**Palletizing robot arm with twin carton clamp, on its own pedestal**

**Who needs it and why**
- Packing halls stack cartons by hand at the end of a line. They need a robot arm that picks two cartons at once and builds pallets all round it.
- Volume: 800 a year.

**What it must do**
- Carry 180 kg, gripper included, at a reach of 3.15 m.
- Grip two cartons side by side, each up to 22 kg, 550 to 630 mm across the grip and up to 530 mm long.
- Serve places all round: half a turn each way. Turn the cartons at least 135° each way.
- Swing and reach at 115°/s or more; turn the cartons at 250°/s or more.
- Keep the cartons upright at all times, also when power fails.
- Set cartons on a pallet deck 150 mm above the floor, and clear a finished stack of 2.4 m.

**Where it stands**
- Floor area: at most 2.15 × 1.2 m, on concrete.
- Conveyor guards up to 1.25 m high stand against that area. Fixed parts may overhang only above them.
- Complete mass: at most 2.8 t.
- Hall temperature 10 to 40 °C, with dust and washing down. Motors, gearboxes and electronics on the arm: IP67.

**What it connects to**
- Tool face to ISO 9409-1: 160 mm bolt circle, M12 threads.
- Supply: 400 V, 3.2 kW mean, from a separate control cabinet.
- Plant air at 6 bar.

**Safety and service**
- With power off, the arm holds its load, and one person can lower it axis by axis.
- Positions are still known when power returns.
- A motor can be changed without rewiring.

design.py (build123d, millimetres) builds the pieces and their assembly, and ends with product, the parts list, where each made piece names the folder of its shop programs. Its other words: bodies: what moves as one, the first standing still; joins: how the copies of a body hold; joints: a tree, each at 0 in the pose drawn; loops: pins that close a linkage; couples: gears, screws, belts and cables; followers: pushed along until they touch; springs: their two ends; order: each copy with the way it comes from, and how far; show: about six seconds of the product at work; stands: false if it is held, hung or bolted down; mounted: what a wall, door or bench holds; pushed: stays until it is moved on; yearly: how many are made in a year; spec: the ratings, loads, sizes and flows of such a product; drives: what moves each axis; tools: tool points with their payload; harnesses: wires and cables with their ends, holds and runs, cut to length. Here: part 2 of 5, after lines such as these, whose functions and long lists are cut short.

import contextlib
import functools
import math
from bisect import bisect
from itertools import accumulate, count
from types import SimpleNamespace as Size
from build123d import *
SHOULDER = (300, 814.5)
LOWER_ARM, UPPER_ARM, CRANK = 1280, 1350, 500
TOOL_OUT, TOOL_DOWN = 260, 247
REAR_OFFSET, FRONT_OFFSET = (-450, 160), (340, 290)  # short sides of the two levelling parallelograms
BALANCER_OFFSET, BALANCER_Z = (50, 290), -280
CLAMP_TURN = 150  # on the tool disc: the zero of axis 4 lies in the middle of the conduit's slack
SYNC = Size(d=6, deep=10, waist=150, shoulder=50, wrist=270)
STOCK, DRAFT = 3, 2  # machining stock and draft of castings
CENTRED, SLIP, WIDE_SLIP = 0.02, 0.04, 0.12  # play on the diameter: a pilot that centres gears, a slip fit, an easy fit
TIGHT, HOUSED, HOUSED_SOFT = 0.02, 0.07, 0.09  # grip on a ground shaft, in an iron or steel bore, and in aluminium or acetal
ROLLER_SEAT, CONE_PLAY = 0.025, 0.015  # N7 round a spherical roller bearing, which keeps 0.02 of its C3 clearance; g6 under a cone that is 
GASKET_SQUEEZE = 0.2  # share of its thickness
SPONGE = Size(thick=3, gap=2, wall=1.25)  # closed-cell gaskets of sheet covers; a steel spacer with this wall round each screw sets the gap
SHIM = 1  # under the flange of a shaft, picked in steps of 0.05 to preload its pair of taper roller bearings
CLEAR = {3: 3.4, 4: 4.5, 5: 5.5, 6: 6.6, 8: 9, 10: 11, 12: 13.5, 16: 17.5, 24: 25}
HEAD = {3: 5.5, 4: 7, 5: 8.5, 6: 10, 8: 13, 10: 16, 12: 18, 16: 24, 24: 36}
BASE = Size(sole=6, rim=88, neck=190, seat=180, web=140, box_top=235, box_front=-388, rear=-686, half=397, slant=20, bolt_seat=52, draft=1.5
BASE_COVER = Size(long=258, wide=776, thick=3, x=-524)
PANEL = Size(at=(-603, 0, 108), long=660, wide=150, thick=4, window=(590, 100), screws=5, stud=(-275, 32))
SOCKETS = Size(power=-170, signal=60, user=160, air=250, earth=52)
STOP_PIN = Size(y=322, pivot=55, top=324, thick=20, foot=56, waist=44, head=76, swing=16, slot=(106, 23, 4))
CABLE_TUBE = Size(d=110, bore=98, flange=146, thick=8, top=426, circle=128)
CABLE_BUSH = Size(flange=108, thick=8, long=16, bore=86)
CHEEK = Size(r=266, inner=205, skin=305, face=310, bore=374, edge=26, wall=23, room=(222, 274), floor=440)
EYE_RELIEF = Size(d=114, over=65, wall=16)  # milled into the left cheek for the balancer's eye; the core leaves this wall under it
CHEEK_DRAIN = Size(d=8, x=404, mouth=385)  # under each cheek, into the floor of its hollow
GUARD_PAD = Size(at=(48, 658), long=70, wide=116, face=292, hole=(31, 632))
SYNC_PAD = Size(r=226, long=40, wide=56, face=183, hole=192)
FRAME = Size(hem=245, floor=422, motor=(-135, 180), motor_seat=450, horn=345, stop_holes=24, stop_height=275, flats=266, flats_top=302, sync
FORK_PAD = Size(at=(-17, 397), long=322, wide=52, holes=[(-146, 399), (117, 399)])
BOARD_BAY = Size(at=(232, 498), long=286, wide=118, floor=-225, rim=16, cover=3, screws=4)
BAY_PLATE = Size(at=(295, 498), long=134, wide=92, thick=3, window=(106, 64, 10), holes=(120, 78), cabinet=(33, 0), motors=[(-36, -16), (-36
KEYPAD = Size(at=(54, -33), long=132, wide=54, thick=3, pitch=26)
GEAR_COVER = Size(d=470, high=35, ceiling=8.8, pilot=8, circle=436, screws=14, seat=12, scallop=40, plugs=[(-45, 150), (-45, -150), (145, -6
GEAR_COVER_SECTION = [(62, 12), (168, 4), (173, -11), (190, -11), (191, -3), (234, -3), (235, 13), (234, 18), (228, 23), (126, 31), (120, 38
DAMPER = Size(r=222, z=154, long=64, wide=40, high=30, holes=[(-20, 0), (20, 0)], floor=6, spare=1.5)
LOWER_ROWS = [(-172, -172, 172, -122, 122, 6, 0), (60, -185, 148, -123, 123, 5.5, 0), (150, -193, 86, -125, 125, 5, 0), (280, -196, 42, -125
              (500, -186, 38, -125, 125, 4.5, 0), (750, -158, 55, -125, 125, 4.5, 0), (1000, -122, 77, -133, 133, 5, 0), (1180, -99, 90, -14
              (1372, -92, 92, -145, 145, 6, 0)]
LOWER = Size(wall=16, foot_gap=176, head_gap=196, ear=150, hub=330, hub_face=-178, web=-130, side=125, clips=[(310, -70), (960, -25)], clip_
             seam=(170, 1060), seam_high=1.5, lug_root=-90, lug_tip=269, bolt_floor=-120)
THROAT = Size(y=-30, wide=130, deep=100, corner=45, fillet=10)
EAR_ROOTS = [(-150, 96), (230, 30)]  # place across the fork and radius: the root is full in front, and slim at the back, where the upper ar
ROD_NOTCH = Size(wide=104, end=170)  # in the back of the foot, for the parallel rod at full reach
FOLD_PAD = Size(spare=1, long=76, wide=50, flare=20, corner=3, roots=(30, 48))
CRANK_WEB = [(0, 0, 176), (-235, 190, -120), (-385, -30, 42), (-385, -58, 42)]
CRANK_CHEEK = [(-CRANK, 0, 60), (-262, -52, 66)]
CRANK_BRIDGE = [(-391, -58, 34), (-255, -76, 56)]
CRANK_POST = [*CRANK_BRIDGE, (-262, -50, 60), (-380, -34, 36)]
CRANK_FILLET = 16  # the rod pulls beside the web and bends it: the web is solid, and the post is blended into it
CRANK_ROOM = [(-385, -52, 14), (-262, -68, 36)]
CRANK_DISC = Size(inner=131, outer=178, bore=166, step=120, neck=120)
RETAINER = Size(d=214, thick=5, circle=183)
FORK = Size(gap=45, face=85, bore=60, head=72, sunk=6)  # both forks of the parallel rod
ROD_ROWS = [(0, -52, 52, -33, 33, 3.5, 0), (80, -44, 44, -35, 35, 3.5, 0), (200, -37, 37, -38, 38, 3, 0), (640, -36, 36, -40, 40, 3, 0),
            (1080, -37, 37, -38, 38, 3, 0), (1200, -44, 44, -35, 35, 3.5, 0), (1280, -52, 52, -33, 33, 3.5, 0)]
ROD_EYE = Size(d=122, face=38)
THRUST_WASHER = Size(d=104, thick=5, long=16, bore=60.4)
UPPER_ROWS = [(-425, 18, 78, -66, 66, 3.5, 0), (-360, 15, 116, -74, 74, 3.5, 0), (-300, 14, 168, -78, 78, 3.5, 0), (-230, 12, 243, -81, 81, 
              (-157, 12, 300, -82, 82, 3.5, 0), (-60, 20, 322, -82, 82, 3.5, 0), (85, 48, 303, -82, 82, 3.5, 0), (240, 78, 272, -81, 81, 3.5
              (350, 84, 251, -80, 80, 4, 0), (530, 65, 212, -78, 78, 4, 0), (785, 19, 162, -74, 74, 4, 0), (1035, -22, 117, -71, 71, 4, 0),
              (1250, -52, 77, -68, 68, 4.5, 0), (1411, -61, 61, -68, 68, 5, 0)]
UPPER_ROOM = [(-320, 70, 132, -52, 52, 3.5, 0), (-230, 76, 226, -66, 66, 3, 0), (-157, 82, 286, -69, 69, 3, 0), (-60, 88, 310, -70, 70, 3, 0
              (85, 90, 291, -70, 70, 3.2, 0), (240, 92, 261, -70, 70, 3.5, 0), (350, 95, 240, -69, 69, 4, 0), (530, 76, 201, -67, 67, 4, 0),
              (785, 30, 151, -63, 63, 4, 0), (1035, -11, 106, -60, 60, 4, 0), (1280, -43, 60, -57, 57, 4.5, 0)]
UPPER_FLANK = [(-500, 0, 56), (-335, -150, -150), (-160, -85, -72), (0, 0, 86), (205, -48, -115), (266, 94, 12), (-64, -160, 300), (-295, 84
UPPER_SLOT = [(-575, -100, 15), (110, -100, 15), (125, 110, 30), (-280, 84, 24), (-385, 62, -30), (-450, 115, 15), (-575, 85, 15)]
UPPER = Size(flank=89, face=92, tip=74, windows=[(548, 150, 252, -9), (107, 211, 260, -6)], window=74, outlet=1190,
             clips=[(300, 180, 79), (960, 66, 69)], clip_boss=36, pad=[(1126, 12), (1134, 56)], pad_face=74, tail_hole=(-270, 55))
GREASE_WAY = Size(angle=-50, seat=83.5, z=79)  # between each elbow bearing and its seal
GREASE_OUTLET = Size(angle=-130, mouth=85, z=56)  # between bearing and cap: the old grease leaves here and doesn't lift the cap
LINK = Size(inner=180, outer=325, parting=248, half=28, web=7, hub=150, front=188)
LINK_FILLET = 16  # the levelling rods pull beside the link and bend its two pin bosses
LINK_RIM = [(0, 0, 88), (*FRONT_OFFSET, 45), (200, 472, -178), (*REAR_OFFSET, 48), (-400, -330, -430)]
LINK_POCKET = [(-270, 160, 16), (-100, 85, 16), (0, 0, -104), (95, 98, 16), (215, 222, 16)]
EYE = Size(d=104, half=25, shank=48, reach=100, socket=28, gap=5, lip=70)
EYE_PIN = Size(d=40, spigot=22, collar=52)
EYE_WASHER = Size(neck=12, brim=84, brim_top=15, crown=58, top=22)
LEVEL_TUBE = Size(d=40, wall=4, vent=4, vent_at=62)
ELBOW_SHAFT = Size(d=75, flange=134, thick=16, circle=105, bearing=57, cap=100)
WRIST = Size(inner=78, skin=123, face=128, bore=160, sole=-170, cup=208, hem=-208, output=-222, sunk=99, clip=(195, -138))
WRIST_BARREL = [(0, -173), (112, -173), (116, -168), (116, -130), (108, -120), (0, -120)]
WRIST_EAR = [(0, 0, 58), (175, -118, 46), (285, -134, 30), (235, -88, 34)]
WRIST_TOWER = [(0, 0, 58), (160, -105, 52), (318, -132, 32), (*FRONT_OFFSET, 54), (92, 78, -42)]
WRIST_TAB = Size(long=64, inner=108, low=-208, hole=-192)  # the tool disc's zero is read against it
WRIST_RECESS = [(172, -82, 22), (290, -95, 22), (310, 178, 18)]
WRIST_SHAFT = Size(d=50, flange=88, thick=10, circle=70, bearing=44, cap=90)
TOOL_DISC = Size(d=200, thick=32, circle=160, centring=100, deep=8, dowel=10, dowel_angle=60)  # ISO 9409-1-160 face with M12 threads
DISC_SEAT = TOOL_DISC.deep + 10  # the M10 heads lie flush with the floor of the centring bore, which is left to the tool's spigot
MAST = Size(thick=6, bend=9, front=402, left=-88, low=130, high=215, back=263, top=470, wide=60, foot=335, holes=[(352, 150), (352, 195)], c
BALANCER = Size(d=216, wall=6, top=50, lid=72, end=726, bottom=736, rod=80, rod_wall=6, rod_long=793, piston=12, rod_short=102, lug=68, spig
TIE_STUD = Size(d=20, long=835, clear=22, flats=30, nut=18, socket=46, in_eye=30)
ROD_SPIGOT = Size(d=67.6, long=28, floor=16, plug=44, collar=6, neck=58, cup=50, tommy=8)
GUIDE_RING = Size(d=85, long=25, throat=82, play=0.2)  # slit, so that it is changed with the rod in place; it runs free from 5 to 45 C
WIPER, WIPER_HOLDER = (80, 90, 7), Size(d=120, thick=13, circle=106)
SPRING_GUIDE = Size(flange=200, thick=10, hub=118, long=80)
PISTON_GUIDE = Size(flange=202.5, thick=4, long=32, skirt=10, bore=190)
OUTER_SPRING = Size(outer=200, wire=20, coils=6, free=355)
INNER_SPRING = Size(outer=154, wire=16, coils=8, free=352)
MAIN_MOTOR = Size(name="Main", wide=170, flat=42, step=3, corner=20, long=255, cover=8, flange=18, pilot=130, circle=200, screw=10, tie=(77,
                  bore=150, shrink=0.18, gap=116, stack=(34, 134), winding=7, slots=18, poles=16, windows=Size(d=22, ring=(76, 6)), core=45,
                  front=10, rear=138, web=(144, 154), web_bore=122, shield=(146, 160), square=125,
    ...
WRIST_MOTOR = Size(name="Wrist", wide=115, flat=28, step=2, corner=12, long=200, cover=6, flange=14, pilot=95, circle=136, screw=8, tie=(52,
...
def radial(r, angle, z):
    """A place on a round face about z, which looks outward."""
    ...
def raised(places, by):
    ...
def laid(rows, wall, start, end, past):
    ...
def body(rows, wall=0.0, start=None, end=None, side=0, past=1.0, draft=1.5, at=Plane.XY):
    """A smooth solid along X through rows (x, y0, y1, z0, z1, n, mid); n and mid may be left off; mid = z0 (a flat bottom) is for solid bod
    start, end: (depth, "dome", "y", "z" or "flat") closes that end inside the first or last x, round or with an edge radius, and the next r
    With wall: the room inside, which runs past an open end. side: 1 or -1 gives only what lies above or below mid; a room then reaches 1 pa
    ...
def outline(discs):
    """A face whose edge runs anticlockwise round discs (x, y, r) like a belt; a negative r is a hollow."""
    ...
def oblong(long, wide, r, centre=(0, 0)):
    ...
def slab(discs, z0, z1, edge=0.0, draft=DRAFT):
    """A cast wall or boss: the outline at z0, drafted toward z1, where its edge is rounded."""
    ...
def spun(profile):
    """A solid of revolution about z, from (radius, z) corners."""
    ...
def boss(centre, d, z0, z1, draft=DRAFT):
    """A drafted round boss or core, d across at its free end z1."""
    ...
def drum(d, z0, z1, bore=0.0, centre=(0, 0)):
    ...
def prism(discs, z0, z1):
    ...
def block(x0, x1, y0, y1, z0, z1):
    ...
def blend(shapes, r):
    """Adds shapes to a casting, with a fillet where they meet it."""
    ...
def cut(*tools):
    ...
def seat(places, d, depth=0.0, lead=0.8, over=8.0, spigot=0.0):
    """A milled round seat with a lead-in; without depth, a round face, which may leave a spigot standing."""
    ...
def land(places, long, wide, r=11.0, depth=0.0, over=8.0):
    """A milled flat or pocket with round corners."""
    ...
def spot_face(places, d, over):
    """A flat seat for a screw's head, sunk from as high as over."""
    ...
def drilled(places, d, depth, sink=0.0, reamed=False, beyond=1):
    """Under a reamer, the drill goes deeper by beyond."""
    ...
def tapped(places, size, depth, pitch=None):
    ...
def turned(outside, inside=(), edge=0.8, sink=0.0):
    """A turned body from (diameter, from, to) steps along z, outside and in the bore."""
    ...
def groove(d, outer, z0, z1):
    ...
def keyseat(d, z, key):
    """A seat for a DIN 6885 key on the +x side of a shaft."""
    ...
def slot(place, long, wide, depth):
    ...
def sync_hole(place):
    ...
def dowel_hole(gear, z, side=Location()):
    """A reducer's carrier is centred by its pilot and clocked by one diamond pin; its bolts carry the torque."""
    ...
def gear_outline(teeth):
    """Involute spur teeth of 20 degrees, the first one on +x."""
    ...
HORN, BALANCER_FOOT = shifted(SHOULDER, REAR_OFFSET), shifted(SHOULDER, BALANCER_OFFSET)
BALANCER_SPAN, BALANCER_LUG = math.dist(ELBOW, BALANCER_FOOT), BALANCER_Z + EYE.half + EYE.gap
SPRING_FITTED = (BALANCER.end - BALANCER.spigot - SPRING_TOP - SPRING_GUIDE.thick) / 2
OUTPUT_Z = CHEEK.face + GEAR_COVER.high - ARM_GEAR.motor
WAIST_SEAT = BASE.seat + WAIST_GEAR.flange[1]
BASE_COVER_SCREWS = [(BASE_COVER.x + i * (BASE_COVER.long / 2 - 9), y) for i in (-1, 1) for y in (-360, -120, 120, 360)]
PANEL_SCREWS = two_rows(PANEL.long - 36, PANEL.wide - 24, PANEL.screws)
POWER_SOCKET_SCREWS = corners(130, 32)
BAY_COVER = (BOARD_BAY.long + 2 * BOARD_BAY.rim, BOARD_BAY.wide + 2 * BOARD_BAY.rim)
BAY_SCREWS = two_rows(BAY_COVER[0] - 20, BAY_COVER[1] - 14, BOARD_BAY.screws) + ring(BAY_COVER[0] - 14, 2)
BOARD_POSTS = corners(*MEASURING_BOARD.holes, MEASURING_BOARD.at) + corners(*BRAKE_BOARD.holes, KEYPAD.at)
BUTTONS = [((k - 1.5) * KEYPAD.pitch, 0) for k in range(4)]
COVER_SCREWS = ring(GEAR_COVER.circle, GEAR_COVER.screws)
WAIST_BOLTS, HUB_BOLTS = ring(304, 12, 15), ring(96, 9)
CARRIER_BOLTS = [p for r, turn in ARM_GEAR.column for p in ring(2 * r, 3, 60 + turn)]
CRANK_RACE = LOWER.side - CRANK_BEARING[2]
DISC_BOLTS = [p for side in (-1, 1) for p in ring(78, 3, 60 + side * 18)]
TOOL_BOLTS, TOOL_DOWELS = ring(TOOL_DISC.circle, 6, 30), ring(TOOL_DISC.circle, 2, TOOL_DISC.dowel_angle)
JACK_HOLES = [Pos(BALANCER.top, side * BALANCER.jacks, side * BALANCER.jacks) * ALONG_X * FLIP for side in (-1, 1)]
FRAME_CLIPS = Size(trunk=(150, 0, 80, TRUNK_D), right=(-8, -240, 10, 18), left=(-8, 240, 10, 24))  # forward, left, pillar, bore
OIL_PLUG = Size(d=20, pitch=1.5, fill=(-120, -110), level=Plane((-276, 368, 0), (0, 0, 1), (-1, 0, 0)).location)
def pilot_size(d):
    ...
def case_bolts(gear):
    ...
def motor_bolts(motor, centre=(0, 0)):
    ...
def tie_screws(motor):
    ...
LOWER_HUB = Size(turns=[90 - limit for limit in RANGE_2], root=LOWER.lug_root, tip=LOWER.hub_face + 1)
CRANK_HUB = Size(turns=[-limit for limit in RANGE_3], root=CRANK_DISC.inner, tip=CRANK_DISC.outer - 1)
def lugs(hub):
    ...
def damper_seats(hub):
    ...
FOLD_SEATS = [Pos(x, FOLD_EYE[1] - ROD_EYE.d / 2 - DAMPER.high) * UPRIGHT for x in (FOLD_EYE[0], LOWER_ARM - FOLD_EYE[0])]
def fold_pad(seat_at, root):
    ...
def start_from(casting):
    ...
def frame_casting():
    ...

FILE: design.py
def make_frame():
    gear_seat = OUTPUT_Z + ARM_GEAR.flange[0]
    with BuildPart() as frame:
        start_from(frame_casting)
        seat(under(FRAME.hem, frame=UPRIGHT), 540)
        seat(under(FRAME.hem, frame=UPRIGHT), WAIST_GEAR.d + 4, WAIST_SEAT - FRAME.hem)
        seat(under(WAIST_SEAT, frame=UPRIGHT), WAIST_GEAR.pilot, 50, lead=4)
        tapped(under(WAIST_SEAT, case_bolts(WAIST_GEAR), UPRIGHT), 12, 28)
        seat(on(FRAME.floor, frame=UPRIGHT), TUBE_SEAL[1], TUBE_SEAL[2] + 2)
        motor_seat = on(FRAME.motor_seat, [FRAME.motor], UPRIGHT)
        land(motor_seat, MAIN_MOTOR.wide + 6, MAIN_MOTOR.wide + 6)
        seat(motor_seat, MAIN_MOTOR.pilot, 10, lead=2.7)
        tapped(on(FRAME.motor_seat, motor_bolts(MAIN_MOTOR, FRAME.motor), UPRIGHT), 10, 22)
        for side in (Pos(*SHOULDER), Pos(*SHOULDER) * FLIP):
            seat(on(CHEEK.face, frame=side), GEAR_COVER.d + 14)
            seat(on(CHEEK.face, frame=side), CHEEK.bore, CHEEK.face - gear_seat, lead=4)
            seat(on(gear_seat, frame=side), ARM_GEAR.pilot, gear_seat - CHEEK.inner + 1, lead=2.7)
            tapped(on(gear_seat, case_bolts(ARM_GEAR), side), 12, 26)
            tapped(on(CHEEK.face, COVER_SCREWS, side), 12, 22)
        for face, side in ((on, 1), (under, -1)):
            land(face(side * CHEEK.face, [FORK_PAD.at]), FORK_PAD.long + 8, FORK_PAD.wide + 10)
            tapped(face(side * CHEEK.face, FORK_PAD.holes), 20, 26)
            tapped(face(side * GUARD_PAD.face, [GUARD_PAD.hole]), 10, 14)
            drilled(under(CHEEK_DRAIN.mouth, [(CHEEK_DRAIN.x, side * sum(CHEEK.room) / 2)], UPRIGHT), CHEEK_DRAIN.d, CHEEK.floor - CHEEK_DRAIN.mouth + 2)
            sync_hole(Pos(*SHOULDER) * radial(SYNC_PAD.r + SYNC_PAD.long / 2, SYNC.shoulder, side * SYNC_PAD.hole))
        land(under(-CHEEK.face, [BOARD_BAY.at]), BAY_COVER[0] + 10, BAY_COVER[1] + 10)
        tapped(under(-CHEEK.face, BAY_SCREWS, Pos(*BOARD_BAY.at)), 5, 13)
        land(under(BOARD_BAY.floor, [BAY_PLATE.at]), BAY_PLATE.long + 6, BAY_PLATE.wide + 6, over=5)
        tapped(under(BOARD_BAY.floor, corners(*BAY_PLATE.holes, BAY_PLATE.at)), 5, 13)
        eye_pin_seat(under(BALANCER_LUG, [BALANCER_FOOT]), EYE_RELIEF.d, EYE_RELIEF.over)
        eye_pin_seat(on(FRAME.horn, [HORN]), 90, 12)
        filler = on(FRAME.floor + 4, [OIL_PLUG.fill], UPRIGHT)
        spot_face(filler, 28, 6)
        for plug in (*filler, OIL_PLUG.level):
            tapped([plug], OIL_PLUG.d, 16, OIL_PLUG.pitch)
            drilled([plug], 12, 66)
        tapped(on(FRAME.floor + 6, [p[:2] for p in vars(FRAME_CLIPS).values()], UPRIGHT), 8, 16)
        tapped(on(FRAME.floor + 6, [FRAME.earth, FRAME.screens], UPRIGHT), 6, 12)
        tapped([UPRIGHT * radial(FRAME.flats, 360 * k / FRAME.stop_holes, FRAME.stop_height) for k in range(FRAME.stop_holes)], 12, 20)
        sync_hole(UPRIGHT * radial(FRAME.flats, SYNC.waist, FRAME.sync))
    return frame.part


def eye_pin_seat(places, d, over=8.0):
    seat(places, d, over=over)
    seat(places, EYE_PIN.d, EYE_PIN.spigot + 1)
    tapped(raised(places, -EYE_PIN.spigot - 1), 16, 36)


@functools.cache
def gear_cover_casting():
    skin = [(0, GEAR_COVER_SECTION[0][1]), *GEAR_COVER_SECTION[1:-1], (0, GEAR_COVER_SECTION[-1][1])]
    return spun(skin), [drum(MAIN_MOTOR.pilot - 2 * STOCK, -20, 60)]


def make_gear_cover():
    with BuildPart() as cover:
        start_from(gear_cover_casting)
        seat(under(-GEAR_COVER.pilot), CHEEK.bore + 16, over=4)
        seat(under(0), GEAR_COVER.d + 8, over=12, spigot=pilot_size(CHEEK.bore))
        seat(under(GEAR_COVER.ceiling), MAIN_MOTOR.pilot, GEAR_COVER.high - GEAR_COVER.ceiling, over=2)  # cut in one set-up with the spigot, so that the input gear runs true
        seat(on(GEAR_COVER.high), 254)
        seat(on(GEAR_COVER.high), MAIN_MOTOR.pilot + O_RING_SEAT.wider, O_RING_SEAT.deep, lead=0, over=1)
        spot_face(on(GEAR_COVER.seat, COVER_SCREWS), GEAR_COVER.scallop, 16)
        spot_face(on(GEAR_COVER.plug_seat, GEAR_COVER.plugs), 28, 8)
        drilled(on(GEAR_COVER.seat, COVER_SCREWS), CLEAR[12], GEAR_COVER.seat + 1)
        tapped(on(GEAR_COVER.high, motor_bolts(MAIN_MOTOR)), 10, 16)
        tapped(on(GEAR_COVER.plug_seat, GEAR_COVER.plugs), OIL_PLUG.d, 24, OIL_PLUG.pitch)
    return cover.part


@functools.cache
def lower_arm_casting():
    ends, high = {"start": (172, "z"), "end": (92, "z")}, LOWER.seam_high
    front = [(x, y) for x, y, *_ in laid(LOWER_ROWS, 0, past=0, **ends) if LOWER.seam[0] < x < LOWER.seam[1]]
    with BuildPart() as outer:
        add(body(LOWER_ROWS, draft=3, **ends))
        add(Solid.make_loft([Wire.make_polygon([(x, y - high, 0), (x, y + high, -4 * high), (x, y + high, 4 * high)]) for x, y in front]))  # the mould's seam
        add(boss((0, 0), LOWER.hub - 6, -60, LOWER.hub_face - STOCK))
        add(boss((0, 0), 310, 60, LOWER.side + STOCK, 6))
        blend([boss((LOWER_ARM, 0), 146, side * 90, side * (LOWER.ear + STOCK), 8) for side in (-1, 1)], 8)
        add(lugs(LOWER_HUB))
        add([fold_pad(*pad) for pad in zip(FOLD_SEATS, FOLD_PAD.roots)])
    with BuildPart() as room:
        add(body(LOWER_ROWS[1:7], LOWER.wall, past=-1, draft=3))
        fillet(room.faces().sort_by(Axis.X)[-1].edges(), THROAT.fillet)
        add(block(100, 1100, -300, 300, -140, 140), mode=Mode.INTERSECT)
        cut([drum(300, side * LOWER.foot_gap / 2, side * 150) for side in (-1, 1)])
        add(Pos(30, -30) * ALONG_X * prism(oblong(LOWER.foot_gap - 20, 200, 50), 0, 130))
        add(Pos(940, THROAT.y) * ALONG_X * prism(oblong(THROAT.wide, THROAT.deep, THROAT.corner), 0, 200))
        add(Rot(0, 0, 10) * UPRIGHT * prism(oblong(290, LOWER.foot_gap, 60, (-85, 0)), -240, 240))  # open foot
        add(UPRIGHT * prism(oblong(2 * ROD_NOTCH.end, ROD_NOTCH.wide, 40), 30, 240))
        fork = Solid.make_loft([Pos(0, 0, across) * outline(oblong(400, LOWER.head_gap, r, (-30, 0))).outer_wire() for across, r in EAR_ROOTS])
        add(Pos(LOWER_ARM, 0) * Rot(0, 0, 22) * UPRIGHT * fork)
        add(spun([(0, LOWER.web + STOCK), (64, LOWER.web + STOCK), (70, LOWER.bolt_floor), (100, LOWER.bolt_floor), (120, -80), (120, 160), (0, 160)]))
        add(drum(ELBOW_SHAFT.d - 2 * STOCK, -185, 185, centre=(LOWER_ARM, 0)))
        cut([boss(p, 22, LOWER.side + 5, LOWER.clip_boss, 5) for p in LOWER.clips])
    return outer.part, [room.part]


def damper_holes(faces):
    tapped([place for face in faces for place in on(0, DAMPER.holes, face)], 6, 16)


def make_lower_arm():
    with BuildPart() as arm:
        start_from(lower_arm_casting)
        seat(under(LOWER.hub_face), LOWER.hub + 4)
        seat(under(LOWER.hub_face), ARM_GEAR.carrier, -LOWER.hub_face - OUTPUT_Z)
        tapped(under(-OUTPUT_Z, CARRIER_BOLTS), 16, CARRIER_JOINT.thread)
        dowel_hole(ARM_GEAR, OUTPUT_Z, FLIP)
        seat(on(LOWER.side), 320)
        seat(on(LOWER.side), CRANK_BEARING[1] + SLIP, CRANK_BEARING[2] + 1.5)  # the outer ring floats here: the two reducers set its place
        spot_face(on(LOWER.web, HUB_BOLTS), 28, 5)
        drilled(under(-OUTPUT_Z, HUB_BOLTS), CLEAR[16], OUTPUT_Z + LOWER.web + 1)
        for side in (Pos(LOWER_ARM, 0), Pos(LOWER_ARM, 0) * FLIP):
            seat(on(LOWER.ear, frame=side), 156)
            seat(on(LOWER.ear, frame=side), ELBOW_SHAFT.d, LOWER.ear - LOWER.head_gap / 2 + 1)
            tapped(on(LOWER.ear, ring(ELBOW_SHAFT.circle, 6), side), 10, 22)
        spot_face(on(LOWER.clip_seat, LOWER.clips), 24, 16)
        drilled(on(LOWER.clip_seat, LOWER.clips), CLEAR[8], LOWER.clip_seat - LOWER.clip_boss + 1)
        land(FOLD_SEATS, FOLD_PAD.long + 12, FOLD_PAD.wide + 12, over=5)
        damper_holes(damper_seats(LOWER_HUB) + FOLD_SEATS)
        sync_hole(radial(LOWER.lug_tip, SYNC.shoulder - 90, -DAMPER.z))
    return arm.part


@functools.cache
def crank_casting():
    inner, proud = CRANK_DISC.inner, CRANK_DISC.outer + STOCK
    post = slab(CRANK_POST, inner, FORK.face - 12, draft=1.2)
    with BuildPart() as root:
        add([drum(2 * CRANK, inner, proud), post])
        fillet(root.faces().filter_by(Plane.XY).sort_by(Axis.Z)[1].inner_wires()[0].edges(), CRANK_FILLET)
        add(slab(CRANK_WEB, inner, inner - CRANK_FILLET), mode=Mode.INTERSECT)
    with BuildPart() as outer:
        add(slab(CRANK_WEB, inner, CRANK_DISC.outer - 3, 12))
        blend(boss((0, 0), 322, inner + 5, proud), 3)
        add([boss((0, 0), CRANK_BEARING[0] + 22, inner, CRANK_RACE - STOCK), boss((0, 0), CRANK_BEARING[0] + 36, inner, LOWER.side + 2)])
        blend(lugs(CRANK_HUB), 3)
        add(slab(CRANK_BRIDGE, inner, -FORK.gap - 20, 10, 1.2))
        for side in (-1, 1):
            blend(slab(CRANK_CHEEK, side * FORK.gap, side * (FORK.face - 4), 10), 8)
            blend(boss((-CRANK, 0), 106, side * (FORK.gap + 5), side * (FORK.face + STOCK)), 8)
        add(post)
        add(root.part)
    return outer.part, [drum(CRANK_DISC.bore, 60, CRANK_DISC.step) + drum(CRANK_DISC.neck, 60, 215), prism(CRANK_ROOM, -52, 215), drum(FORK.bore - 2 * STOCK, -120, 120, centre=(-CRANK, 0))]


def rod_fork():
    for side in (Pos(-CRANK, 0), Pos(-CRANK, 0) * FLIP):
        seat(on(FORK.face, frame=side), 118)
        seat(on(FORK.face, frame=side), FORK.head + 1, FORK.sunk, lead=0)
        seat(on(FORK.face - FORK.sunk, frame=side), FORK.bore, FORK.face - FORK.sunk - FORK.gap + 1, over=1)


def make_crank():
    with BuildPart() as crank:
        start_from(crank_casting)
        seat(on(CRANK_DISC.outer), 332)
        seat(on(CRANK_DISC.outer), ARM_GEAR.carrier, CRANK_DISC.outer - OUTPUT_Z)
        tapped(on(OUTPUT_Z, CARRIER_BOLTS), 16, CARRIER_JOINT.thread)
        dowel_hole(ARM_GEAR, OUTPUT_Z)
        seat(under(CRANK_RACE + 0.5), CRANK_BEARING[0] + 34)
        seat(under(LOWER.side), CRANK_BEARING[0] + 50, over=CRANK_BEARING[2] + 1, spigot=CRANK_BEARING[0] + HOUSED)
        tapped(under(CRANK_RACE + 0.5, ring(RETAINER.circle, 6, 30)), 6, 13)
        rod_fork()
        damper_holes(damper_seats(CRANK_HUB))
        sync_hole(radial(CRANK_WEB[0][2], SYNC.shoulder, DAMPER.z))
    return crank.part


def eye_barrel(d, half):
    """A ring's blank, drafted both ways from its middle."""
    r = d / 2
    return spun([(0, -half), (r - 6, -half), (r - 2.5, 4 - half), (r, 0), (r - 2.5, half - 4), (r - 6, half), (0, half)])


@functools.cache
def parallel_rod_casting():
    ends = [(0, 0), (LOWER_ARM, 0)]
    with BuildPart() as outer:
        add(body(ROD_ROWS, draft=3))
        add([Pos(*end) * Rot(0, 0, 90) * eye_barrel(ROD_EYE.d, ROD_EYE.face + STOCK) for end in ends])
    return outer.part, [drum(ROD_BEARING[1] - 10, -70, 70, centre=end) for end in ends]


def make_parallel_rod():
    ends = [(0, 0), (LOWER_ARM, 0)]
    with BuildPart() as rod:
        start_from(parallel_rod_casting)
        seat(under(-ROD_EYE.face, ends) + on(ROD_EYE.face, ends), ROD_EYE.d + 2)
        seat(on(ROD_EYE.face, ends), ROD_BEARING[1] - ROLLER_SEAT, ROD_EYE.face + ROD_BEARING[2] / 2)
        seat(under(-ROD_EYE.face, ends), ROD_BEARING[1] - ROLLER_SEAT, THRUST_WASHER.long + 1)
    return rod.part


def arm_window(x, y, long, slope):
    return [(*polar(side * (long - UPPER.window) / 2, slope, (x, y)), UPPER.window / 2) for side in (-1, 1)]


@functools.cache
def upper_arm_casting():
    with BuildPart() as outer:
        add(body(UPPER_ROWS, end=(61, "z"), draft=3))
        blend(slab(UPPER_FLANK, 0, UPPER.flank, 6), 8)
        blend(boss((0, 0), 146, 60, UPPER.face + STOCK), 3)
        blend(boss((UPPER_ARM, 0), 104, 20, UPPER.tip + STOCK), 8)
        add(slab([(*p, 17) for p in UPPER.pad], 60, UPPER.pad_face, 2, 10))  # for the user's equipment
        split(bisect_by=Plane.XY)
        mirror(about=Plane.XY)
    with BuildPart() as room:
        add(body(UPPER_ROOM))
        add(prism(UPPER_SLOT, -FORK.gap, FORK.gap))
        add([prism(arm_window(*window), -120, 120) for window in UPPER.windows])
        add(drum(ELBOW_SHAFT.cap - 2 * STOCK, -125, 125))
        add(Pos(UPPER.outlet, 0) * UPRIGHT * prism(oblong(150, 64, 28), -85, 10))  # cable outlet
        cut([boss((x, y), 22, z, UPPER.clip_boss, 5) for x, y, z in UPPER.clips])
    return outer.part, [room.part, drum(WRIST_BEARING.d - 10, -110, 110, centre=(UPPER_ARM, 0))]


GREASE_POINTS = [radial(GREASE_WAY.seat, GREASE_WAY.angle, side * GREASE_WAY.z) for side in (-1, 1)]


def make_upper_arm():
    with BuildPart() as arm:
        start_from(upper_arm_casting)
        for side in (Location(), FLIP):
            seat(on(UPPER.face, frame=side), 156)
            seat(on(UPPER.face, frame=side), ELBOW_BEARING.d - HOUSED, UPPER.face - ELBOW_SHAFT.bearing)
            seat(on(ELBOW_SHAFT.bearing, frame=side), ELBOW_SHAFT.cap, ELBOW_SHAFT.bearing - FORK.gap + 1, lead=0, over=1)
            seat(on(UPPER.tip, [(UPPER_ARM, 0)], side), 114)
            seat(on(UPPER.tip, [(UPPER_ARM, 0)], side), WRIST_BEARING.d - HOUSED, UPPER.tip - WRIST_SHAFT.bearing)
        rod_fork()
        spot_face([Pos(*clip) for clip in UPPER.clips], 24, 8)
        drilled([Pos(*clip) for clip in UPPER.clips], CLEAR[8], 45)
        for face, side in ((on, 1), (under, -1)):
            tapped(face(side * UPPER.pad_face, UPPER.pad) + face(side * UPPER.flank, [UPPER.tail_hole]), 12, 20)
        drilled(GREASE_POINTS, 3, GREASE_WAY.seat - ELBOW_BEARING.d / 2 + 1)
        tapped(GREASE_POINTS, 6, 8)
        drilled([radial(GREASE_OUTLET.mouth, GREASE_OUTLET.angle, side * GREASE_OUTLET.z) for side in (-1, 1)], 3, GREASE_OUTLET.mouth - ELBOW_SHAFT.cap / 2 + 1)
    return arm.part


@functools.cache
def elbow_link_casting():
    with BuildPart() as outer:
        for side in (-1, 1):
            add(slab(LINK_RIM, LINK.parting, LINK.parting + side * LINK.half, 12, 4))
        cut([slab(LINK_POCKET, LINK.parting + side * (LINK.half + 1), LINK.parting + side * LINK.web, 6, 8) for side in (-1, 1)])
        blend([boss((0, 0), LINK.hub - 4, LINK.parting, z) for z in (LINK.inner - STOCK, LINK.outer + STOCK)], 8)
        blend(boss(FRONT_OFFSET, 56, LINK.parting, LINK.front - STOCK), LINK_FILLET)
        blend(boss(REAR_OFFSET, 58, LINK.parting, FRAME.horn + STOCK), LINK_FILLET)
        for side, p in ((-1, REAR_OFFSET), (1, FRONT_OFFSET)):  # dimples thin the bosses
            cut(slab([(*p, 24)], LINK.parting + side * (LINK.half + 1), LINK.parting + side * 11, 5, 5))
    return outer.part, [drum(ELBOW_BEARING.d - 12, LINK.inner - 35, LINK.outer + 35)]


LINK_SEATS = (LINK.inner + 36, LINK.outer - 50)


def make_elbow_link():
    with BuildPart() as link:
        start_from(elbow_link_casting)
        seat(under(LINK.inner) + on(LINK.outer), LINK.hub + 6)
        seat(under(LINK.inner), ELBOW_BEARING.d - HOUSED_SOFT, LINK_SEATS[0] - LINK.inner)
        seat(on(LINK.outer), ELBOW_BEARING.d - HOUSED_SOFT, LINK.outer - LINK_SEATS[1])
        eye_pin_seat(under(LINK.front, [FRONT_OFFSET]) + on(FRAME.horn, [REAR_OFFSET]), 84)
    return link.part

@functools.cache
def wrist_housing_casting():
    axis = Pos(TOOL_OUT, 0) * UPRIGHT
    with BuildPart() as outer:
        add(slab(WRIST_TOWER, WRIST.inner, WRIST.skin, 12))
        cut(slab(WRIST_RECESS, WRIST.skin + 1, WRIST.skin - 16, 5, 25))
        add(slab(WRIST_EAR, -WRIST.inner, -WRIST.skin, 14))
        add(axis * spun(WRIST_BARREL))
        add(slab(oblong(WRIST_TAB.long, 70, 6, (TOOL_OUT, WRIST_TAB.low + 35)), WRIST_TAB.inner, WRIST.skin, 3))
        add(prism([(128, -112, 12), (178, -146, 14), (178, -134, 12)], -WRIST.inner - 5, WRIST.inner + 5))
        blend([boss((0, 0), 104, side * (WRIST.inner + 5), side * (WRIST.face + STOCK)) for side in (-1, 1)], 8)
        blend(boss(FRONT_OFFSET, 92, WRIST.inner + 5, WRIST.face + STOCK), 8)
        blend(slab(oblong(34, 84, 12, (MAST.holes[0][0], (MAST.low + MAST.high) / 2)), WRIST.inner + 5, WRIST.face + STOCK), 8)
    return outer.part, [axis * drum(WRIST.bore - 2 * STOCK, -210, -90), drum(WRIST_SHAFT.d - 2 * STOCK, -160, 160)]


SHAFT_LOCKS = [radial(WRIST_SHAFT.flange / 2 + 12, 90, side * (WRIST.sunk + WRIST_SHAFT.thick / 2)) for side in (1, -1)]


def make_wrist_housing():
    sole = under(WRIST.sole, frame=Pos(TOOL_OUT, 0) * UPRIGHT)
    with BuildPart() as housing:
        start_from(wrist_housing_casting)
        for side in (Location(), FLIP):
            seat(on(WRIST.face, frame=side), 114)
            seat(on(WRIST.face, frame=side), WRIST_SHAFT.cap, WRIST.face - WRIST.sunk)
            seat(on(WRIST.sunk, frame=side), WRIST_SHAFT.d, WRIST.sunk - WRIST.inner + 1)
            tapped(on(WRIST.sunk, ring(WRIST_SHAFT.circle, 4, 45), side), 8, 24)
        eye_pin_seat(on(WRIST.face, [FRONT_OFFSET]), 102)
        land(on(WRIST.face, [(MAST.holes[0][0], (MAST.low + MAST.high) / 2)]), 42, 92)
        tapped(on(WRIST.face, MAST.holes), 8, 18)
        tapped(under(-WRIST.skin, [WRIST.clip]), 8, 18)
        tapped(raised(SHAFT_LOCKS, 1), 8, 15)
        seat(sole, WRIST.cup + 4, over=5)
        seat(sole, WRIST.bore, 54)
        tapped(on(0, case_bolts(WRIST_GEAR), sole[0]), 8, 20)
        sync_hole(Pos(TOOL_OUT, WRIST_TAB.hole, WRIST.skin))
    return housing.part


@functools.cache
def rod_eye_forging():
    with BuildPart() as eye:
        add(Rot(0, 0, 180) * eye_barrel(EYE.d, EYE.half + 1.5))
        add(ALONG_X * Rot(0, 0, 90) * spun([(0, 30), (EYE.shank / 2, 30), (EYE.shank / 2, EYE.reach + 4), (0, EYE.reach + 4)]))
        cut([Pos(EYE.reach + 3.5, 0) * Rot(0, lean, 0) * block(0, 20, -40, 40, -40, 40) for lean in (-5, 5)])
    return eye.part, []


def eye_bore():
    seat(on(EYE.half), EYE_BEARING[1] - ROLLER_SEAT, EYE.half + EYE_BEARING[2] / 2)
    seat(under(-EYE.half), EYE.lip, EYE.half - EYE_BEARING[2] / 2 + 1)


EYE_END = [Pos(EYE.reach, 0) * ALONG_X]


def machined_eye():
    start_from(rod_eye_forging)
    seat(on(EYE.half) + under(-EYE.half), EYE.d + 2)
    eye_bore()
    seat(EYE_END, EYE.shank + 6)


def make_rod_eye():
    with BuildPart() as eye:
        machined_eye()
        seat(EYE_END, LEVEL_TUBE.d + 0.5, EYE.socket)
    return eye.part


def make_balancer_eye():
    """The forging of the rod eyes, tapped for the tie stud."""
    with BuildPart() as eye:
        machined_eye()
        tapped(EYE_END, TIE_STUD.d, TIE_STUD.in_eye + 5)
    return eye.part


@functools.cache
def balancer_head_casting():
    """The upper end of the balancer, drawn like a rod eye: x runs down the cylinder."""
    r, lug = BALANCER.d / 2, [(0, 0, BALANCER.lug), (56, -80, 10), (56, 80, 10)]
    with BuildPart() as outer:
        add([slab(lug, 0, side * (EYE.half - 1), 5) for side in (-1, 1)])
        blend([boss((0, 0), 92, 0, side * (EYE.half + STOCK)) for side in (-1, 1)], 3)
        add(ALONG_X * Rot(0, 0, 90) * spun([(0, BALANCER.top), (r - 12, BALANCER.top), (r - 0.5, BALANCER.top + 12), (r, BALANCER.lid),
                                           (r - 0.3, BALANCER.lid + 8), (0, BALANCER.lid + 8)]))
    return outer.part, [drum(EYE.lip - 2 * STOCK, -55, 55)]


def make_balancer_head():
    with BuildPart() as head:
        start_from(balancer_head_casting)
        seat(on(EYE.half) + under(-EYE.half), 97)
        eye_bore()
        seat([Pos(BALANCER.lid + 5, 0) * ALONG_X], BALANCER.d + 6)
        seat([Pos(BALANCER.lid, 0) * ALONG_X], BALANCER.d + 34, spigot=BALANCER.d - 2 * BALANCER.wall - 0.6)
        tapped(JACK_HOLES, 10, BALANCER.lid + 9 - BALANCER.top)  # long screws here hold the piston while the balancer is changed
    return head.part


# ---------------------------------------------------------------- Shafts and pins


def elbow_shaft(outboard):
    """Flanged into an ear of the lower arm; its inner end carries one bearing of the upper arm."""
    shoulder, neck = ELBOW_SHAFT.bearing + ELBOW_BEARING.wide, LOWER.ear + SHIM
    top = neck + ELBOW_SHAFT.thick
    turned([(ELBOW_BEARING.bore - CONE_PLAY, ELBOW_SHAFT.bearing - 2, shoulder), (ELBOW_SHAFT.d - SLIP, shoulder, neck), (ELBOW_SHAFT.flange, neck, top),
            (ELBOW_SHAFT.d, top, outboard[0][1]), *outboard])
    spot_face(on(top - 10, ring(ELBOW_SHAFT.circle, 6)), 18, 10)
    drilled(on(top - 10, ring(ELBOW_SHAFT.circle, 6)), CLEAR[10], ELBOW_SHAFT.thick - 9)


LINK_NUT = Size(d=55, pitch=2, outside=75, thick=14, z=LINK_SEATS[1] + ELBOW_BEARING.wide)  # KMK 11


def make_right_elbow_shaft():
    step = LINK_NUT.z - 1.25
    with BuildPart() as shaft:
        elbow_shaft([(ELBOW_BEARING.bore + TIGHT, LINK_SEATS[0] - ELBOW_BEARING.wide, step), (LINK_NUT.d, step, step + LINK_NUT.thick + 4)])
        groove(LINK_NUT.d - 3, LINK_NUT.d, step, step + 4)
        tapped(on(step + LINK_NUT.thick + 4), 16, 24)  # for the puller
    return shaft.part


def make_left_elbow_shaft():
    shoulder = -BALANCER_Z - EYE_BEARING[2] / 2
    end = shoulder + EYE_BEARING[2] - 0.5
    with BuildPart() as shaft:
        elbow_shaft([(EYE_PIN.collar, shoulder - 22, shoulder), (EYE_PIN.d, shoulder, end)])
        tapped(on(end), 16, 34)
    return shaft.part


def make_wrist_shaft():
    shoulder, neck = WRIST_SHAFT.bearing + WRIST_BEARING.wide, WRIST.sunk + SHIM
    top = neck + WRIST_SHAFT.thick
    with BuildPart() as shaft:
        turned([(WRIST_BEARING.bore - CONE_PLAY, WRIST_SHAFT.bearing - 2, shoulder), (WRIST_SHAFT.d - SLIP, shoulder, neck), (WRIST_SHAFT.flange, neck, top)])
        drilled(on(top, ring(WRIST_SHAFT.circle, 4, 45)), CLEAR[8], WRIST_SHAFT.thick + 1)
        tapped(on(top), 12, 20)  # for the puller
    return shaft.part


def make_rod_shaft():
    neck, half = FORK.face - FORK.sunk, ROD_BEARING[2] / 2
    with BuildPart() as shaft:
        turned([(FORK.head, -FORK.face, -neck), (FORK.bore + 0.05, -neck, -half), (ROD_BEARING[0] + TIGHT, -half, half - 1), (40 - SLIP, half - 1, FORK.gap)])
        tapped(on(FORK.gap), 12, 22)
        tapped(under(-FORK.face), 20, 24)  # for the puller
    return shaft.part


SLEEVE_SEAT = 68


def make_rod_sleeve():
    neck, half = FORK.face - FORK.sunk, ROD_BEARING[2] / 2
    with BuildPart() as sleeve:
        turned([(FORK.bore - SLIP, half, neck), (FORK.head, neck, FORK.face)], [(40, half, FORK.gap + 1), (CLEAR[12], FORK.gap + 1, SLEEVE_SEAT), (21, SLEEVE_SEAT, FORK.face)])
    return sleeve.part


def make_thrust_washer():
    """Its collar is pressed into an eye of the parallel rod and runs on the shaft; a pair lets the rod roll a third of a degree at most."""
    w = THRUST_WASHER
    with BuildPart() as washer:
        turned([(ROD_BEARING[1] + HOUSED, -w.long, 0), (w.d, 0, w.thick)], [(w.bore, -w.long, w.thick)])
    return washer.part


def shim(shaft, screws, centres):
    with BuildPart() as ring_:
        with BuildSketch():
            Circle(shaft.flange / 2)
            Circle(shaft.d / 2 + 0.5, mode=Mode.SUBTRACT)
            with Locations(*centres):
                Circle(CLEAR[screws] / 2, mode=Mode.SUBTRACT)
        extrude(amount=SHIM)
    return ring_.part


def make_elbow_shim():
    return shim(ELBOW_SHAFT, 10, ring(ELBOW_SHAFT.circle, 6))


def make_wrist_shim():
    return shim(WRIST_SHAFT, 8, ring(WRIST_SHAFT.circle, 4, 45))


EYE_CENTRE = EYE.gap + EYE.half  # above the face that carries the pin


def make_eye_pin():
    shoulder = EYE_CENTRE - EYE_BEARING[2] / 2
    end = shoulder + EYE_BEARING[2] - 0.5
    with BuildPart() as pin:
        turned([(EYE_PIN.d - SLIP, -EYE_PIN.spigot, 0), (EYE_PIN.collar, 0, shoulder), (EYE_PIN.d, shoulder, end)], [(CLEAR[16], -EYE_PIN.spigot, end)])
    return pin.part


def make_eye_washer():
    """It clamps the bearing's inner ring, and its brim covers the eye."""
    w = EYE_WASHER
    with BuildPart() as washer:
        turned([(EYE_PIN.collar, 0, w.neck), (w.brim, w.neck, w.brim_top), (w.crown, w.brim_top, w.top)], [(CLEAR[16], 0, w.top)], sink=33.6)  # for an ISO 10642 M16 head
    return washer.part


def level_tube(centres):
    long = centres - 2 * (EYE.reach - EYE.socket)
    with BuildPart() as tube:
        with BuildSketch():
            Circle(LEVEL_TUBE.d / 2)
            Circle(LEVEL_TUBE.d / 2 - LEVEL_TUBE.wall, mode=Mode.SUBTRACT)
        extrude(amount=long)
        drilled([radial(LEVEL_TUBE.d / 2, 0, z) for z in (LEVEL_TUBE.vent_at, long - LEVEL_TUBE.vent_at)], LEVEL_TUBE.vent, LEVEL_TUBE.wall + 1)  # vents for welding
    return tube.part


def make_lower_levelling_tube():
    return level_tube(LOWER_ARM)


def make_upper_levelling_tube():
    return level_tube(UPPER_ARM)


def make_cable_tube():
    sole = BASE.web - CABLE_TUBE.thick
    with BuildPart() as tube:
        turned([(CABLE_TUBE.flange, sole, BASE.web), (CABLE_TUBE.d - SLIP, BASE.web, CABLE_TUBE.top)], [(CABLE_TUBE.bore, sole, CABLE_TUBE.top)], 2)
        drilled(under(sole, ring(CABLE_TUBE.circle, 4, 45)), CLEAR[6], CABLE_TUBE.thick + 1)
    return tube.part


def make_cable_bush():
    """A bell mouth in each end of the tube, on which the cables slide as axis 1 turns."""
    b = CABLE_BUSH
    with BuildPart() as bush:
        turned([(CABLE_TUBE.bore + HOUSED_SOFT, -b.long, 0), (b.flange, 0, b.thick)], [(b.bore, -b.long, b.thick)], 1.5, sink=b.bore + 12)
    return bush.part


# ---------------------------------------------------------------- Wrist gear and axis 1 spur stage


def make_wrist_gear_housing():
    gear, pilot, wider, deep = WRIST_GEAR, WRIST_MOTOR.pilot, O_RING_SEAT.wider, O_RING_SEAT.deep
    hem, sole = WRIST.hem - WRIST.output, WRIST.sole - WRIST.output
    with BuildPart() as cup:
        turned([(WRIST.cup, hem, sole), (pilot_size(WRIST.bore), sole, gear.motor)],
               [(gear.d + 1, hem, gear.flange[1]), (gear.pilot + wider, gear.flange[1], gear.flange[1] + deep), (gear.pilot, gear.flange[1] + deep, gear.motor - 22),
                (pilot, gear.motor - 22, gear.motor - deep), (pilot + wider, gear.motor - deep, gear.motor)], 0.6)
        drilled(under(gear.flange[1], case_bolts(gear)), CLEAR[8], sole - gear.flange[1] + 1)
        tapped(on(gear.motor, motor_bolts(WRIST_MOTOR)), 8, 14)
        tapped(on(gear.motor, WRIST_PLUG), 10, 25, 1)
    return cup.part


WRIST_PLUG = [(66, 0)]


def make_tool_disc():
    gear_face = TOOL_DOWN + WRIST.output
    with BuildPart() as disc:
        turned([(TOOL_DISC.d, 0, TOOL_DISC.thick)], [(TOOL_DISC.centring, 0, TOOL_DISC.deep), (40, TOOL_DISC.deep, gear_face), (WRIST_GEAR.carrier, gear_face, TOOL_DISC.thick)], 1)
        spot_face(under(DISC_SEAT, DISC_BOLTS), 18, DISC_SEAT - TOOL_DISC.deep)
        drilled(under(DISC_SEAT, DISC_BOLTS), CLEAR[10], gear_face - DISC_SEAT + 1)
        tapped(under(0, TOOL_BOLTS, Rot(0, 0, CLAMP_TURN)), 12, 22)
        drilled(under(0, TOOL_DOWELS, Rot(0, 0, CLAMP_TURN)), TOOL_DISC.dowel, 14, reamed=True)
        sync_hole(radial(TOOL_DISC.d / 2, SYNC.wrist, 8))
        dowel_hole(WRIST_GEAR, gear_face)
    return disc.part


WHEEL_Z, WHEEL_WINDOWS = WAIST_GEAR.motor, ring(252, 8)
PINION_END = BASE.seat + WHEEL_Z - 2 - FRAME.motor_seat
SHAFT_SHOULDER = -PILOT_LONG - 1


def keyway_depth(d, key):
    return d / 2 + key[1] / 2 - 0.2


def keyway(d, key, z0, z1):
    cut(block(0, keyway_depth(d, key), -key[0] / 2, key[0] / 2, z0, z1))


def make_pinion():
    motor, top = MAIN_MOTOR, PINION_END + SPUR.wide + 4
    tip = SPUR.module * (SPUR.pinion + 2)
    with BuildPart() as pinion:
        turned([(tip, PINION_END, top), (motor.sleeve, top, SHAFT_SHOULDER)], [(motor.end, PINION_END, SHAFT_SHOULDER)], 0.3)
        cut(drum(tip + 4, PINION_END, top) - Solid.extrude(Pos(0, 0, PINION_END) * gear_outline(SPUR.pinion), (0, 0, top - PINION_END)))
        keyway(motor.end, motor.key, PINION_END, SHAFT_SHOULDER)
    return pinion.part


def make_centre_wheel():
    with BuildPart() as wheel:
        extrude(gear_outline(SPUR.wheel), SPUR.wide)
        with Locations(*WHEEL_WINDOWS):
            Hole(SPUR.window / 2)
        seat(on(SPUR.wide), SPUR.bore, SPUR.wide + 0.5, over=1)
        drilled(on(SPUR.wide, ring(SPUR.circle, 6)), CLEAR[8], SPUR.wide + 1)
    return wheel.part


# ---------------------------------------------------------------- Balancer

BALANCER_BORE = BALANCER.d - 2 * BALANCER.wall


def make_balancer_tube():
    with BuildPart() as tube:
        Cylinder(BALANCER.d / 2, BALANCER.end - BALANCER.lid, align=UP)
        Hole(BALANCER_BORE / 2)
    return tube.part


def make_balancer_end():
    thick = BALANCER.bottom - BALANCER.end
    shoulder = thick - GUIDE_RING.long
    with BuildPart() as end:
        turned([(SPRING_GUIDE.hub, -BALANCER.hub, -BALANCER.spigot), (BALANCER_BORE - 0.6, -BALANCER.spigot, 0), (BALANCER.d, 0, thick)],
               [(GUIDE_RING.throat, -BALANCER.hub, shoulder), (GUIDE_RING.d, shoulder, thick)], 0.5)
        tapped(on(thick, ring(WIPER_HOLDER.circle, 4, 45)), 5, 12)
        drilled(on(thick, [(BALANCER.vent, 0)]), 4, thick + BALANCER.spigot + 1)
    return end.part


def make_wiper_holder():
    """It shuts the guide ring in."""
    h = WIPER_HOLDER
    with BuildPart() as holder:
        turned([(h.d, 0, h.thick)], [(GUIDE_RING.throat, 0, h.thick - WIPER[2]), (WIPER[1], h.thick - WIPER[2], h.thick)], 0.5)
        drilled(on(h.thick, ring(h.circle, 4, 45)), CLEAR[5], h.thick + 1)
    return holder.part


def make_pull_rod():
    with BuildPart() as rod:
        Cylinder(BALANCER.rod / 2, BALANCER.rod_long, align=UP)
        Hole(BALANCER.rod / 2 - BALANCER.rod_wall)
    return rod.part


NUT_SEAT, EYE_SEAT = ROD_SPIGOT.long - ROD_SPIGOT.floor, BALANCER.rod_short - EYE.reach


def make_piston():
    """It stands on the end of the pull rod; the nut of the tie stud is sunk in its spigot."""
    top, s = -BALANCER.piston, ROD_SPIGOT
    with BuildPart() as piston:
        turned([(PISTON_GUIDE.bore + HOUSED_SOFT, top, 0), (s.d, 0, s.long)], [(TIE_STUD.socket, top, NUT_SEAT), (TIE_STUD.clear, NUT_SEAT, s.long)])
    return piston.part


def make_piston_guide():
    """A cup over the piston, which slides in the tube; the springs stand on it and keep it on."""
    g = PISTON_GUIDE
    with BuildPart() as guide:
        turned([(g.flange, -g.skirt, g.thick), (SPRING_GUIDE.hub, g.thick, g.long)], [(g.bore, -g.skirt, 0), (BALANCER.rod + 0.5, 0, g.long)], 1)
    return guide.part


def make_rod_plug():
    """A cup round the eye's shank, necked to pass the frame's lug. Its collar is smaller than the rod, so that guides and wiper go on over it."""
    s, d = ROD_SPIGOT, BALANCER.rod - 1
    with BuildPart() as plug:
        turned([(s.d, -s.long, 0), (d, 0, s.collar), (s.neck, s.collar, s.plug)], [(TIE_STUD.d - 3, -s.long, EYE_SEAT), (s.cup, EYE_SEAT, s.plug)])
        tapped(under(-s.long), TIE_STUD.d, s.long + EYE_SEAT + 6)
        drilled([radial(s.neck / 2, turn, s.plug / 2) for turn in (90, 270)], s.tommy, s.tommy)  # for the pin spanner that holds it against the eye
    return plug.part


def make_spring_guide():
    half, web = SPRING_GUIDE.long / 2, SPRING_GUIDE.thick / 2
    with BuildPart() as guide:
        turned([(SPRING_GUIDE.hub, -half, -web), (SPRING_GUIDE.flange, -web, web), (SPRING_GUIDE.hub, web, half)], [(BALANCER.rod + 0.5, -half, half)], 2)
    return guide.part


def coil_spring(spring):
    with BuildPart() as coil:
        Cylinder(spring.outer / 2, SPRING_FITTED, align=UP)
        Hole(spring.outer / 2 - spring.wire)
    return coil.part


def make_outer_spring():
    return coil_spring(OUTER_SPRING)


def make_inner_spring():
    return coil_spring(INNER_SPRING)


# ---------------------------------------------------------------- Servomotors


def motor_section(m):
    """The eight-sided extrusion, with a step on each side of its slanting faces."""
    half = m.wide / 2
    quarter = [(half, m.flat), (half - 1.5 * m.step, m.flat), (m.flat, half - 1.5 * m.step), (m.flat, half)]
    return [(c * x - s * y, s * x + c * y) for c, s in ((1, 0), (0, 1), (-1, 0), (0, -1)) for x, y in quarter]


def outlet_face(m):
    return radial(m.wide / 2, 0, m.plugs) * Rot(0, 0, 90)


def gland_centres(m):
    return [(m.plug_y, 0), (-m.plug_y, 0)]


def gland_places(m):
    return on(MOTOR_GASKET + GLAND_PLATE, gland_centres(m), outlet_face(m))


def gland_thread(cable):
    return 20 if cable > 10 else 16


def shield_screws(m):
    return ring(2 * m.leads, 4, 45)


def earth_point(m):
    return m.leads + 1, 0


def motor_housing(m):
    """The stator is shrunk in against a shoulder. A web behind it carries the shield and the earth screw; phases and thermistor leads pass it by a hole each."""
    top, sealed, web = m.long - m.cover, m.flange + O_RING_SEAT.deep, m.web[1] - m.web[0]
    with BuildPart() as housing:
        turned([(1.2 * m.wide, m.flange, top)],
               [(m.bore + O_RING_SEAT.wider, m.flange, sealed), (m.bore, sealed, m.stack[1]), (m.bore - 3, m.stack[1], m.web[0]), (m.web_bore, *m.web), (m.bore + 2, m.web[1], top)], 0.5)
        with BuildSketch():
            Polygon(*motor_section(m), align=None)
        extrude(amount=m.long, mode=Mode.INTERSECT)
        tapped(under(m.flange, tie_screws(m)) + on(top, tie_screws(m)), m.tie_screw, 14)
        tapped(on(m.web[1], shield_screws(m)), m.tie_screw, web + 2)
        tapped(on(m.web[1], [earth_point(m)]), 4, web + 2)
        drilled(on(m.web[1], [(-m.leads, 0)]), 2 * m.tie_screw, web + 1)
        drilled(on(m.web[1], [(0, -m.leads)]), 5, web + 1)
        slot(outlet_face(m), *m.outlet.window, m.wide / 10 + 1)  # the plugs pass it
        tapped(on(0, corners(*m.outlet.holes), outlet_face(m)), m.outlet.screw, 8.5)
    return housing.part


def gland_plate(m):
    """It stays on the cables, with its glands, when the motor is changed."""
    with BuildPart() as lid:
        plate(*m.outlet.plate, GLAND_PLATE, 3)
        drilled(on(GLAND_PLATE, corners(*m.outlet.holes)), CLEAR[m.outlet.screw], GLAND_PLATE + 1)
        for centre, cable in zip(gland_centres(m), (m.cable, SIGNAL_CABLE_D)):
            tapped(on(GLAND_PLATE, [centre]), gland_thread(cable), GLAND_PLATE + 3, 1.5)
    return lid.part


def gland_gasket(m):
    with BuildPart() as gasket:
        plate(*m.outlet.plate, free_thickness(MOTOR_GASKET), 3, [(CLEAR[m.outlet.screw], corners(*m.outlet.holes))], [(*m.outlet.window, 7, (0, 0))])
    return gasket.part


def motor_flange(m):
    _, bearing, wide = m.bearings[0]
    with BuildPart() as flange:
        turned([(pilot_size(m.pilot), -PILOT_LONG, 0), (1.5 * m.wide, 0, m.flange), (m.bore - SLIP, m.flange, m.flange + SPIGOT_LONG), (bearing + 16, m.flange + SPIGOT_LONG, m.front + wide)],
               [(m.seal[1], -PILOT_LONG, m.front), (bearing, m.front, m.front + wide)], 0.5)
        with BuildSketch():
            RectangleRounded(m.wide, m.wide, m.corner)
        extrude(amount=m.long, both=True, mode=Mode.INTERSECT)
        spot_face(under(m.flange - 9, tie_screws(m)), HEAD[m.tie_screw] + 1, m.flange - 9)
        drilled(under(m.flange - 9, tie_screws(m)), CLEAR[m.tie_screw], 10)
        drilled(under(0, motor_bolts(m)), CLEAR[m.screw], m.flange + 1)
    return flange.part


def motor_shield(m):
    _, bearing, wide = m.bearings[1]
    floor, top = m.rear + wide + m.wave.high, m.shield[1] + REGISTER
    with BuildPart() as shield:
        turned([(bearing + 14, m.rear, m.shield[0]), (pilot_size(m.web_bore), m.shield[0], m.web[1]), (m.bore, m.web[1], m.shield[1]), (pilot_size(bearing), m.shield[1], top)],
               [(bearing, m.rear, floor), (bearing - 10, floor, top)], 0.3)
        with BuildSketch():
            Rectangle(m.square, m.square)
        extrude(amount=m.long, mode=Mode.INTERSECT)
        tapped(on(m.shield[1], ring(m.brake_circle, 3, 30)), m.tie_screw, m.shield[1] - m.shield[0] + 2)
        drilled(on(m.shield[1], shield_screws(m)), CLEAR[m.tie_screw], m.shield[1] - m.web[1] + 1)
    return shield.part


def motor_cover(m):
    with BuildPart() as cover:
        with BuildSketch():
            Polygon(*motor_section(m), align=None)
        extrude(amount=m.cover)
        drilled(on(m.cover, tie_screws(m)), CLEAR[m.tie_screw], m.cover + 1, sink=2.24 * m.tie_screw)
    return cover.part


def free_thickness(gap):
    return gap / (1 - GASKET_SQUEEZE)


def motor_gasket(m):
    with BuildPart() as gasket:
        with BuildSketch():
            Polygon(*motor_section(m), align=None)
            Circle(m.bore / 2 + 1, mode=Mode.SUBTRACT)
            with Locations(*tie_screws(m)):
                Circle(CLEAR[m.tie_screw] / 2, mode=Mode.SUBTRACT)
        extrude(amount=free_thickness(MOTOR_GASKET))
    return gasket.part


def key_heights(m):
    return (SHAFT_SHOULDER - m.end_long) / 2, (m.shield[1] + m.brake_top) / 2


def motor_shaft(m):
    (front, _, front_wide), (rear, _, _) = m.bearings
    with BuildPart() as shaft:
        turned([(m.end - 0.02, -m.end_long, SHAFT_SHOULDER), (front + TIGHT / 2, SHAFT_SHOULDER, m.front + front_wide), (m.core - 0.03, m.front + front_wide, m.rear),
                (rear + TIGHT / 2, m.rear, m.shield[1] + 2), (m.hub - 0.02, m.shield[1] + 2, m.brake_top), (m.stub - 0.03, m.brake_top, m.brake_top + RESOLVER_LONG)], edge=0.6)
        tapped(under(-m.end_long), m.end_screw, 20)
        for d, z in zip((m.end, m.hub), key_heights(m)):
            keyseat(d, z, m.key)
    return shaft.part


def make_main_motor_housing():
    return motor_housing(MAIN_MOTOR)


def make_main_motor_flange():
    return motor_flange(MAIN_MOTOR)


def make_main_motor_shield():
    return motor_shield(MAIN_MOTOR)


def make_main_motor_cover():
    return motor_cover(MAIN_MOTOR)


def make_main_motor_gasket():
    return motor_gasket(MAIN_MOTOR)


def make_main_gland_plate():
    return gland_plate(MAIN_MOTOR)


def make_main_gland_gasket():
    return gland_gasket(MAIN_MOTOR)


def make_main_motor_shaft():
    return motor_shaft(MAIN_MOTOR)


def make_wrist_motor_housing():
    return motor_housing(WRIST_MOTOR)


def make_wrist_motor_flange():
    return motor_flange(WRIST_MOTOR)


def make_wrist_motor_shield():
    return motor_shield(WRIST_MOTOR)


def make_wrist_motor_cover():
    return motor_cover(WRIST_MOTOR)


def make_wrist_motor_gasket():
    return motor_gasket(WRIST_MOTOR)


def make_wrist_gland_plate():
    return gland_plate(WRIST_MOTOR)


def make_wrist_gland_gasket():
    return gland_gasket(WRIST_MOTOR)


def make_wrist_motor_shaft():
    return motor_shaft(WRIST_MOTOR)


# ---------------------------------------------------------------- Covers, plates and boards


def plate(long, wide, thick, r, holes=(), windows=()):
    """A flat piece with round corners; holes are (diameter, centres), windows (long, wide, radius, centre)."""
    with BuildSketch() as flat:
        RectangleRounded(long, wide, r)
        for d, centres in holes:
            with Locations(*centres):
                Circle(d / 2, mode=Mode.SUBTRACT)
        for *size, centre in windows:
            with Locations(centre):
                RectangleRounded(*size, mode=Mode.SUBTRACT)
    extrude(flat.sketch, thick)


def make_base_cover():
    with BuildPart() as cover:
        plate(BASE_COVER.long, BASE_COVER.wide, BASE_COVER.thick, 8, [(CLEAR[6], [shifted(p, (-BASE_COVER.x, 0)) for p in BASE_COVER_SCREWS])])
    return cover.part


ROUND_SOCKETS = [(x, 0) for x in (SOCKETS.signal, SOCKETS.user, SOCKETS.air)]


def make_connector_plate():
    with BuildPart() as panel:
        plate(PANEL.long, PANEL.wide, PANEL.thick, 8, [(CLEAR[6], PANEL_SCREWS), (20.4, ROUND_SOCKETS)], [(112, 35, 3, (SOCKETS.power, 0))])  # cut-out of a 24 B bulkhead housing
        tapped(on(PANEL.thick, POWER_SOCKET_SCREWS, Pos(SOCKETS.power, 0)), 4, PANEL.thick + 2)
    return panel.part


def spacer_d(screw_d):
    return CLEAR[screw_d] + 2 * SPONGE.wall


def make_connector_gasket():
    with BuildPart() as gasket:
        plate(PANEL.long, PANEL.wide, SPONGE.thick, 8, [(spacer_d(6), PANEL_SCREWS)], [(*PANEL.window, 15, (0, 0))])
    return gasket.part


def make_board_cover():
    with BuildPart() as cover:
        plate(*BAY_COVER, BOARD_BAY.cover, 12, [(CLEAR[5], BAY_SCREWS), (18, [shifted(p, KEYPAD.at) for p in BUTTONS])])
        drilled(on(BOARD_BAY.cover, BOARD_POSTS), 4.2, BOARD_BAY.cover + 1)
    return cover.part


def make_board_gasket():
    with BuildPart() as gasket:
        plate(*BAY_COVER, SPONGE.thick, 12, [(spacer_d(5), BAY_SCREWS)], [(BOARD_BAY.long, BOARD_BAY.wide, 10, (0, 0))])
    return gasket.part


def make_socket_plate():
    p = BAY_PLATE
    with BuildPart() as panel:
        plate(p.long, p.wide, p.thick, 8, [(CLEAR[5], corners(*p.holes)), (20.4, [p.cabinet]), (16.4, p.motors)])
    return panel.part


def make_socket_gasket():
    p = BAY_PLATE
    with BuildPart() as gasket:
        plate(p.long, p.wide, SPONGE.thick, 8, [(spacer_d(5), corners(*p.holes))], [(*p.window, (0, 0))])
    return gasket.part


def make_bearing_retainer():
    with BuildPart() as retainer:
        with BuildSketch():
            Circle(RETAINER.d / 2)
            Circle(CRANK_DISC.bore / 2, mode=Mode.SUBTRACT)
            with PolarLocations(RETAINER.circle / 2, 6, 30):
                Circle(CLEAR[6] / 2, mode=Mode.SUBTRACT)
        extrude(amount=RETAINER.thick)
    return retainer.part


def make_button_membrane():
    with BuildPart() as membrane:
        with BuildSketch():
            SlotOverall(KEYPAD.long, KEYPAD.wide)
        extrude(amount=KEYPAD.thick)
    return membrane.part


def make_measuring_board():
    with BuildPart() as board:
        plate(MEASURING_BOARD.long, MEASURING_BOARD.wide, BOARD_THICK, 3, [(3.2, corners(*MEASURING_BOARD.holes)), (3.2, ring(17, 2, 0, MEASURING_BOARD.cell))])
    return board.part


def make_brake_board():
    with BuildPart() as board:
        plate(BRAKE_BOARD.long, BRAKE_BOARD.wide, BOARD_THICK, 3, [(3.2, corners(*BRAKE_BOARD.holes))])
    return board.part


def make_stop_pin():
    """It tips over from one end of its slot to the other, so that axis 1 reaches half a turn each way."""
    top = STOP_PIN.top - STOP_PIN.pivot
    side = [(STOP_PIN.foot / 2, -38), (STOP_PIN.foot / 2, 70), (STOP_PIN.waist / 2, top - 80), (STOP_PIN.head / 2, top)]
    with BuildPart() as pin:
        with BuildSketch() as blank:
            Polygon(*side, *[(-x, y) for x, y in side[::-1]], align=None)
            fillet(blank.vertices(), 5)
        extrude(amount=STOP_PIN.thick)
        drilled(on(STOP_PIN.thick), 16.2, STOP_PIN.thick + 1)
    return pin.part
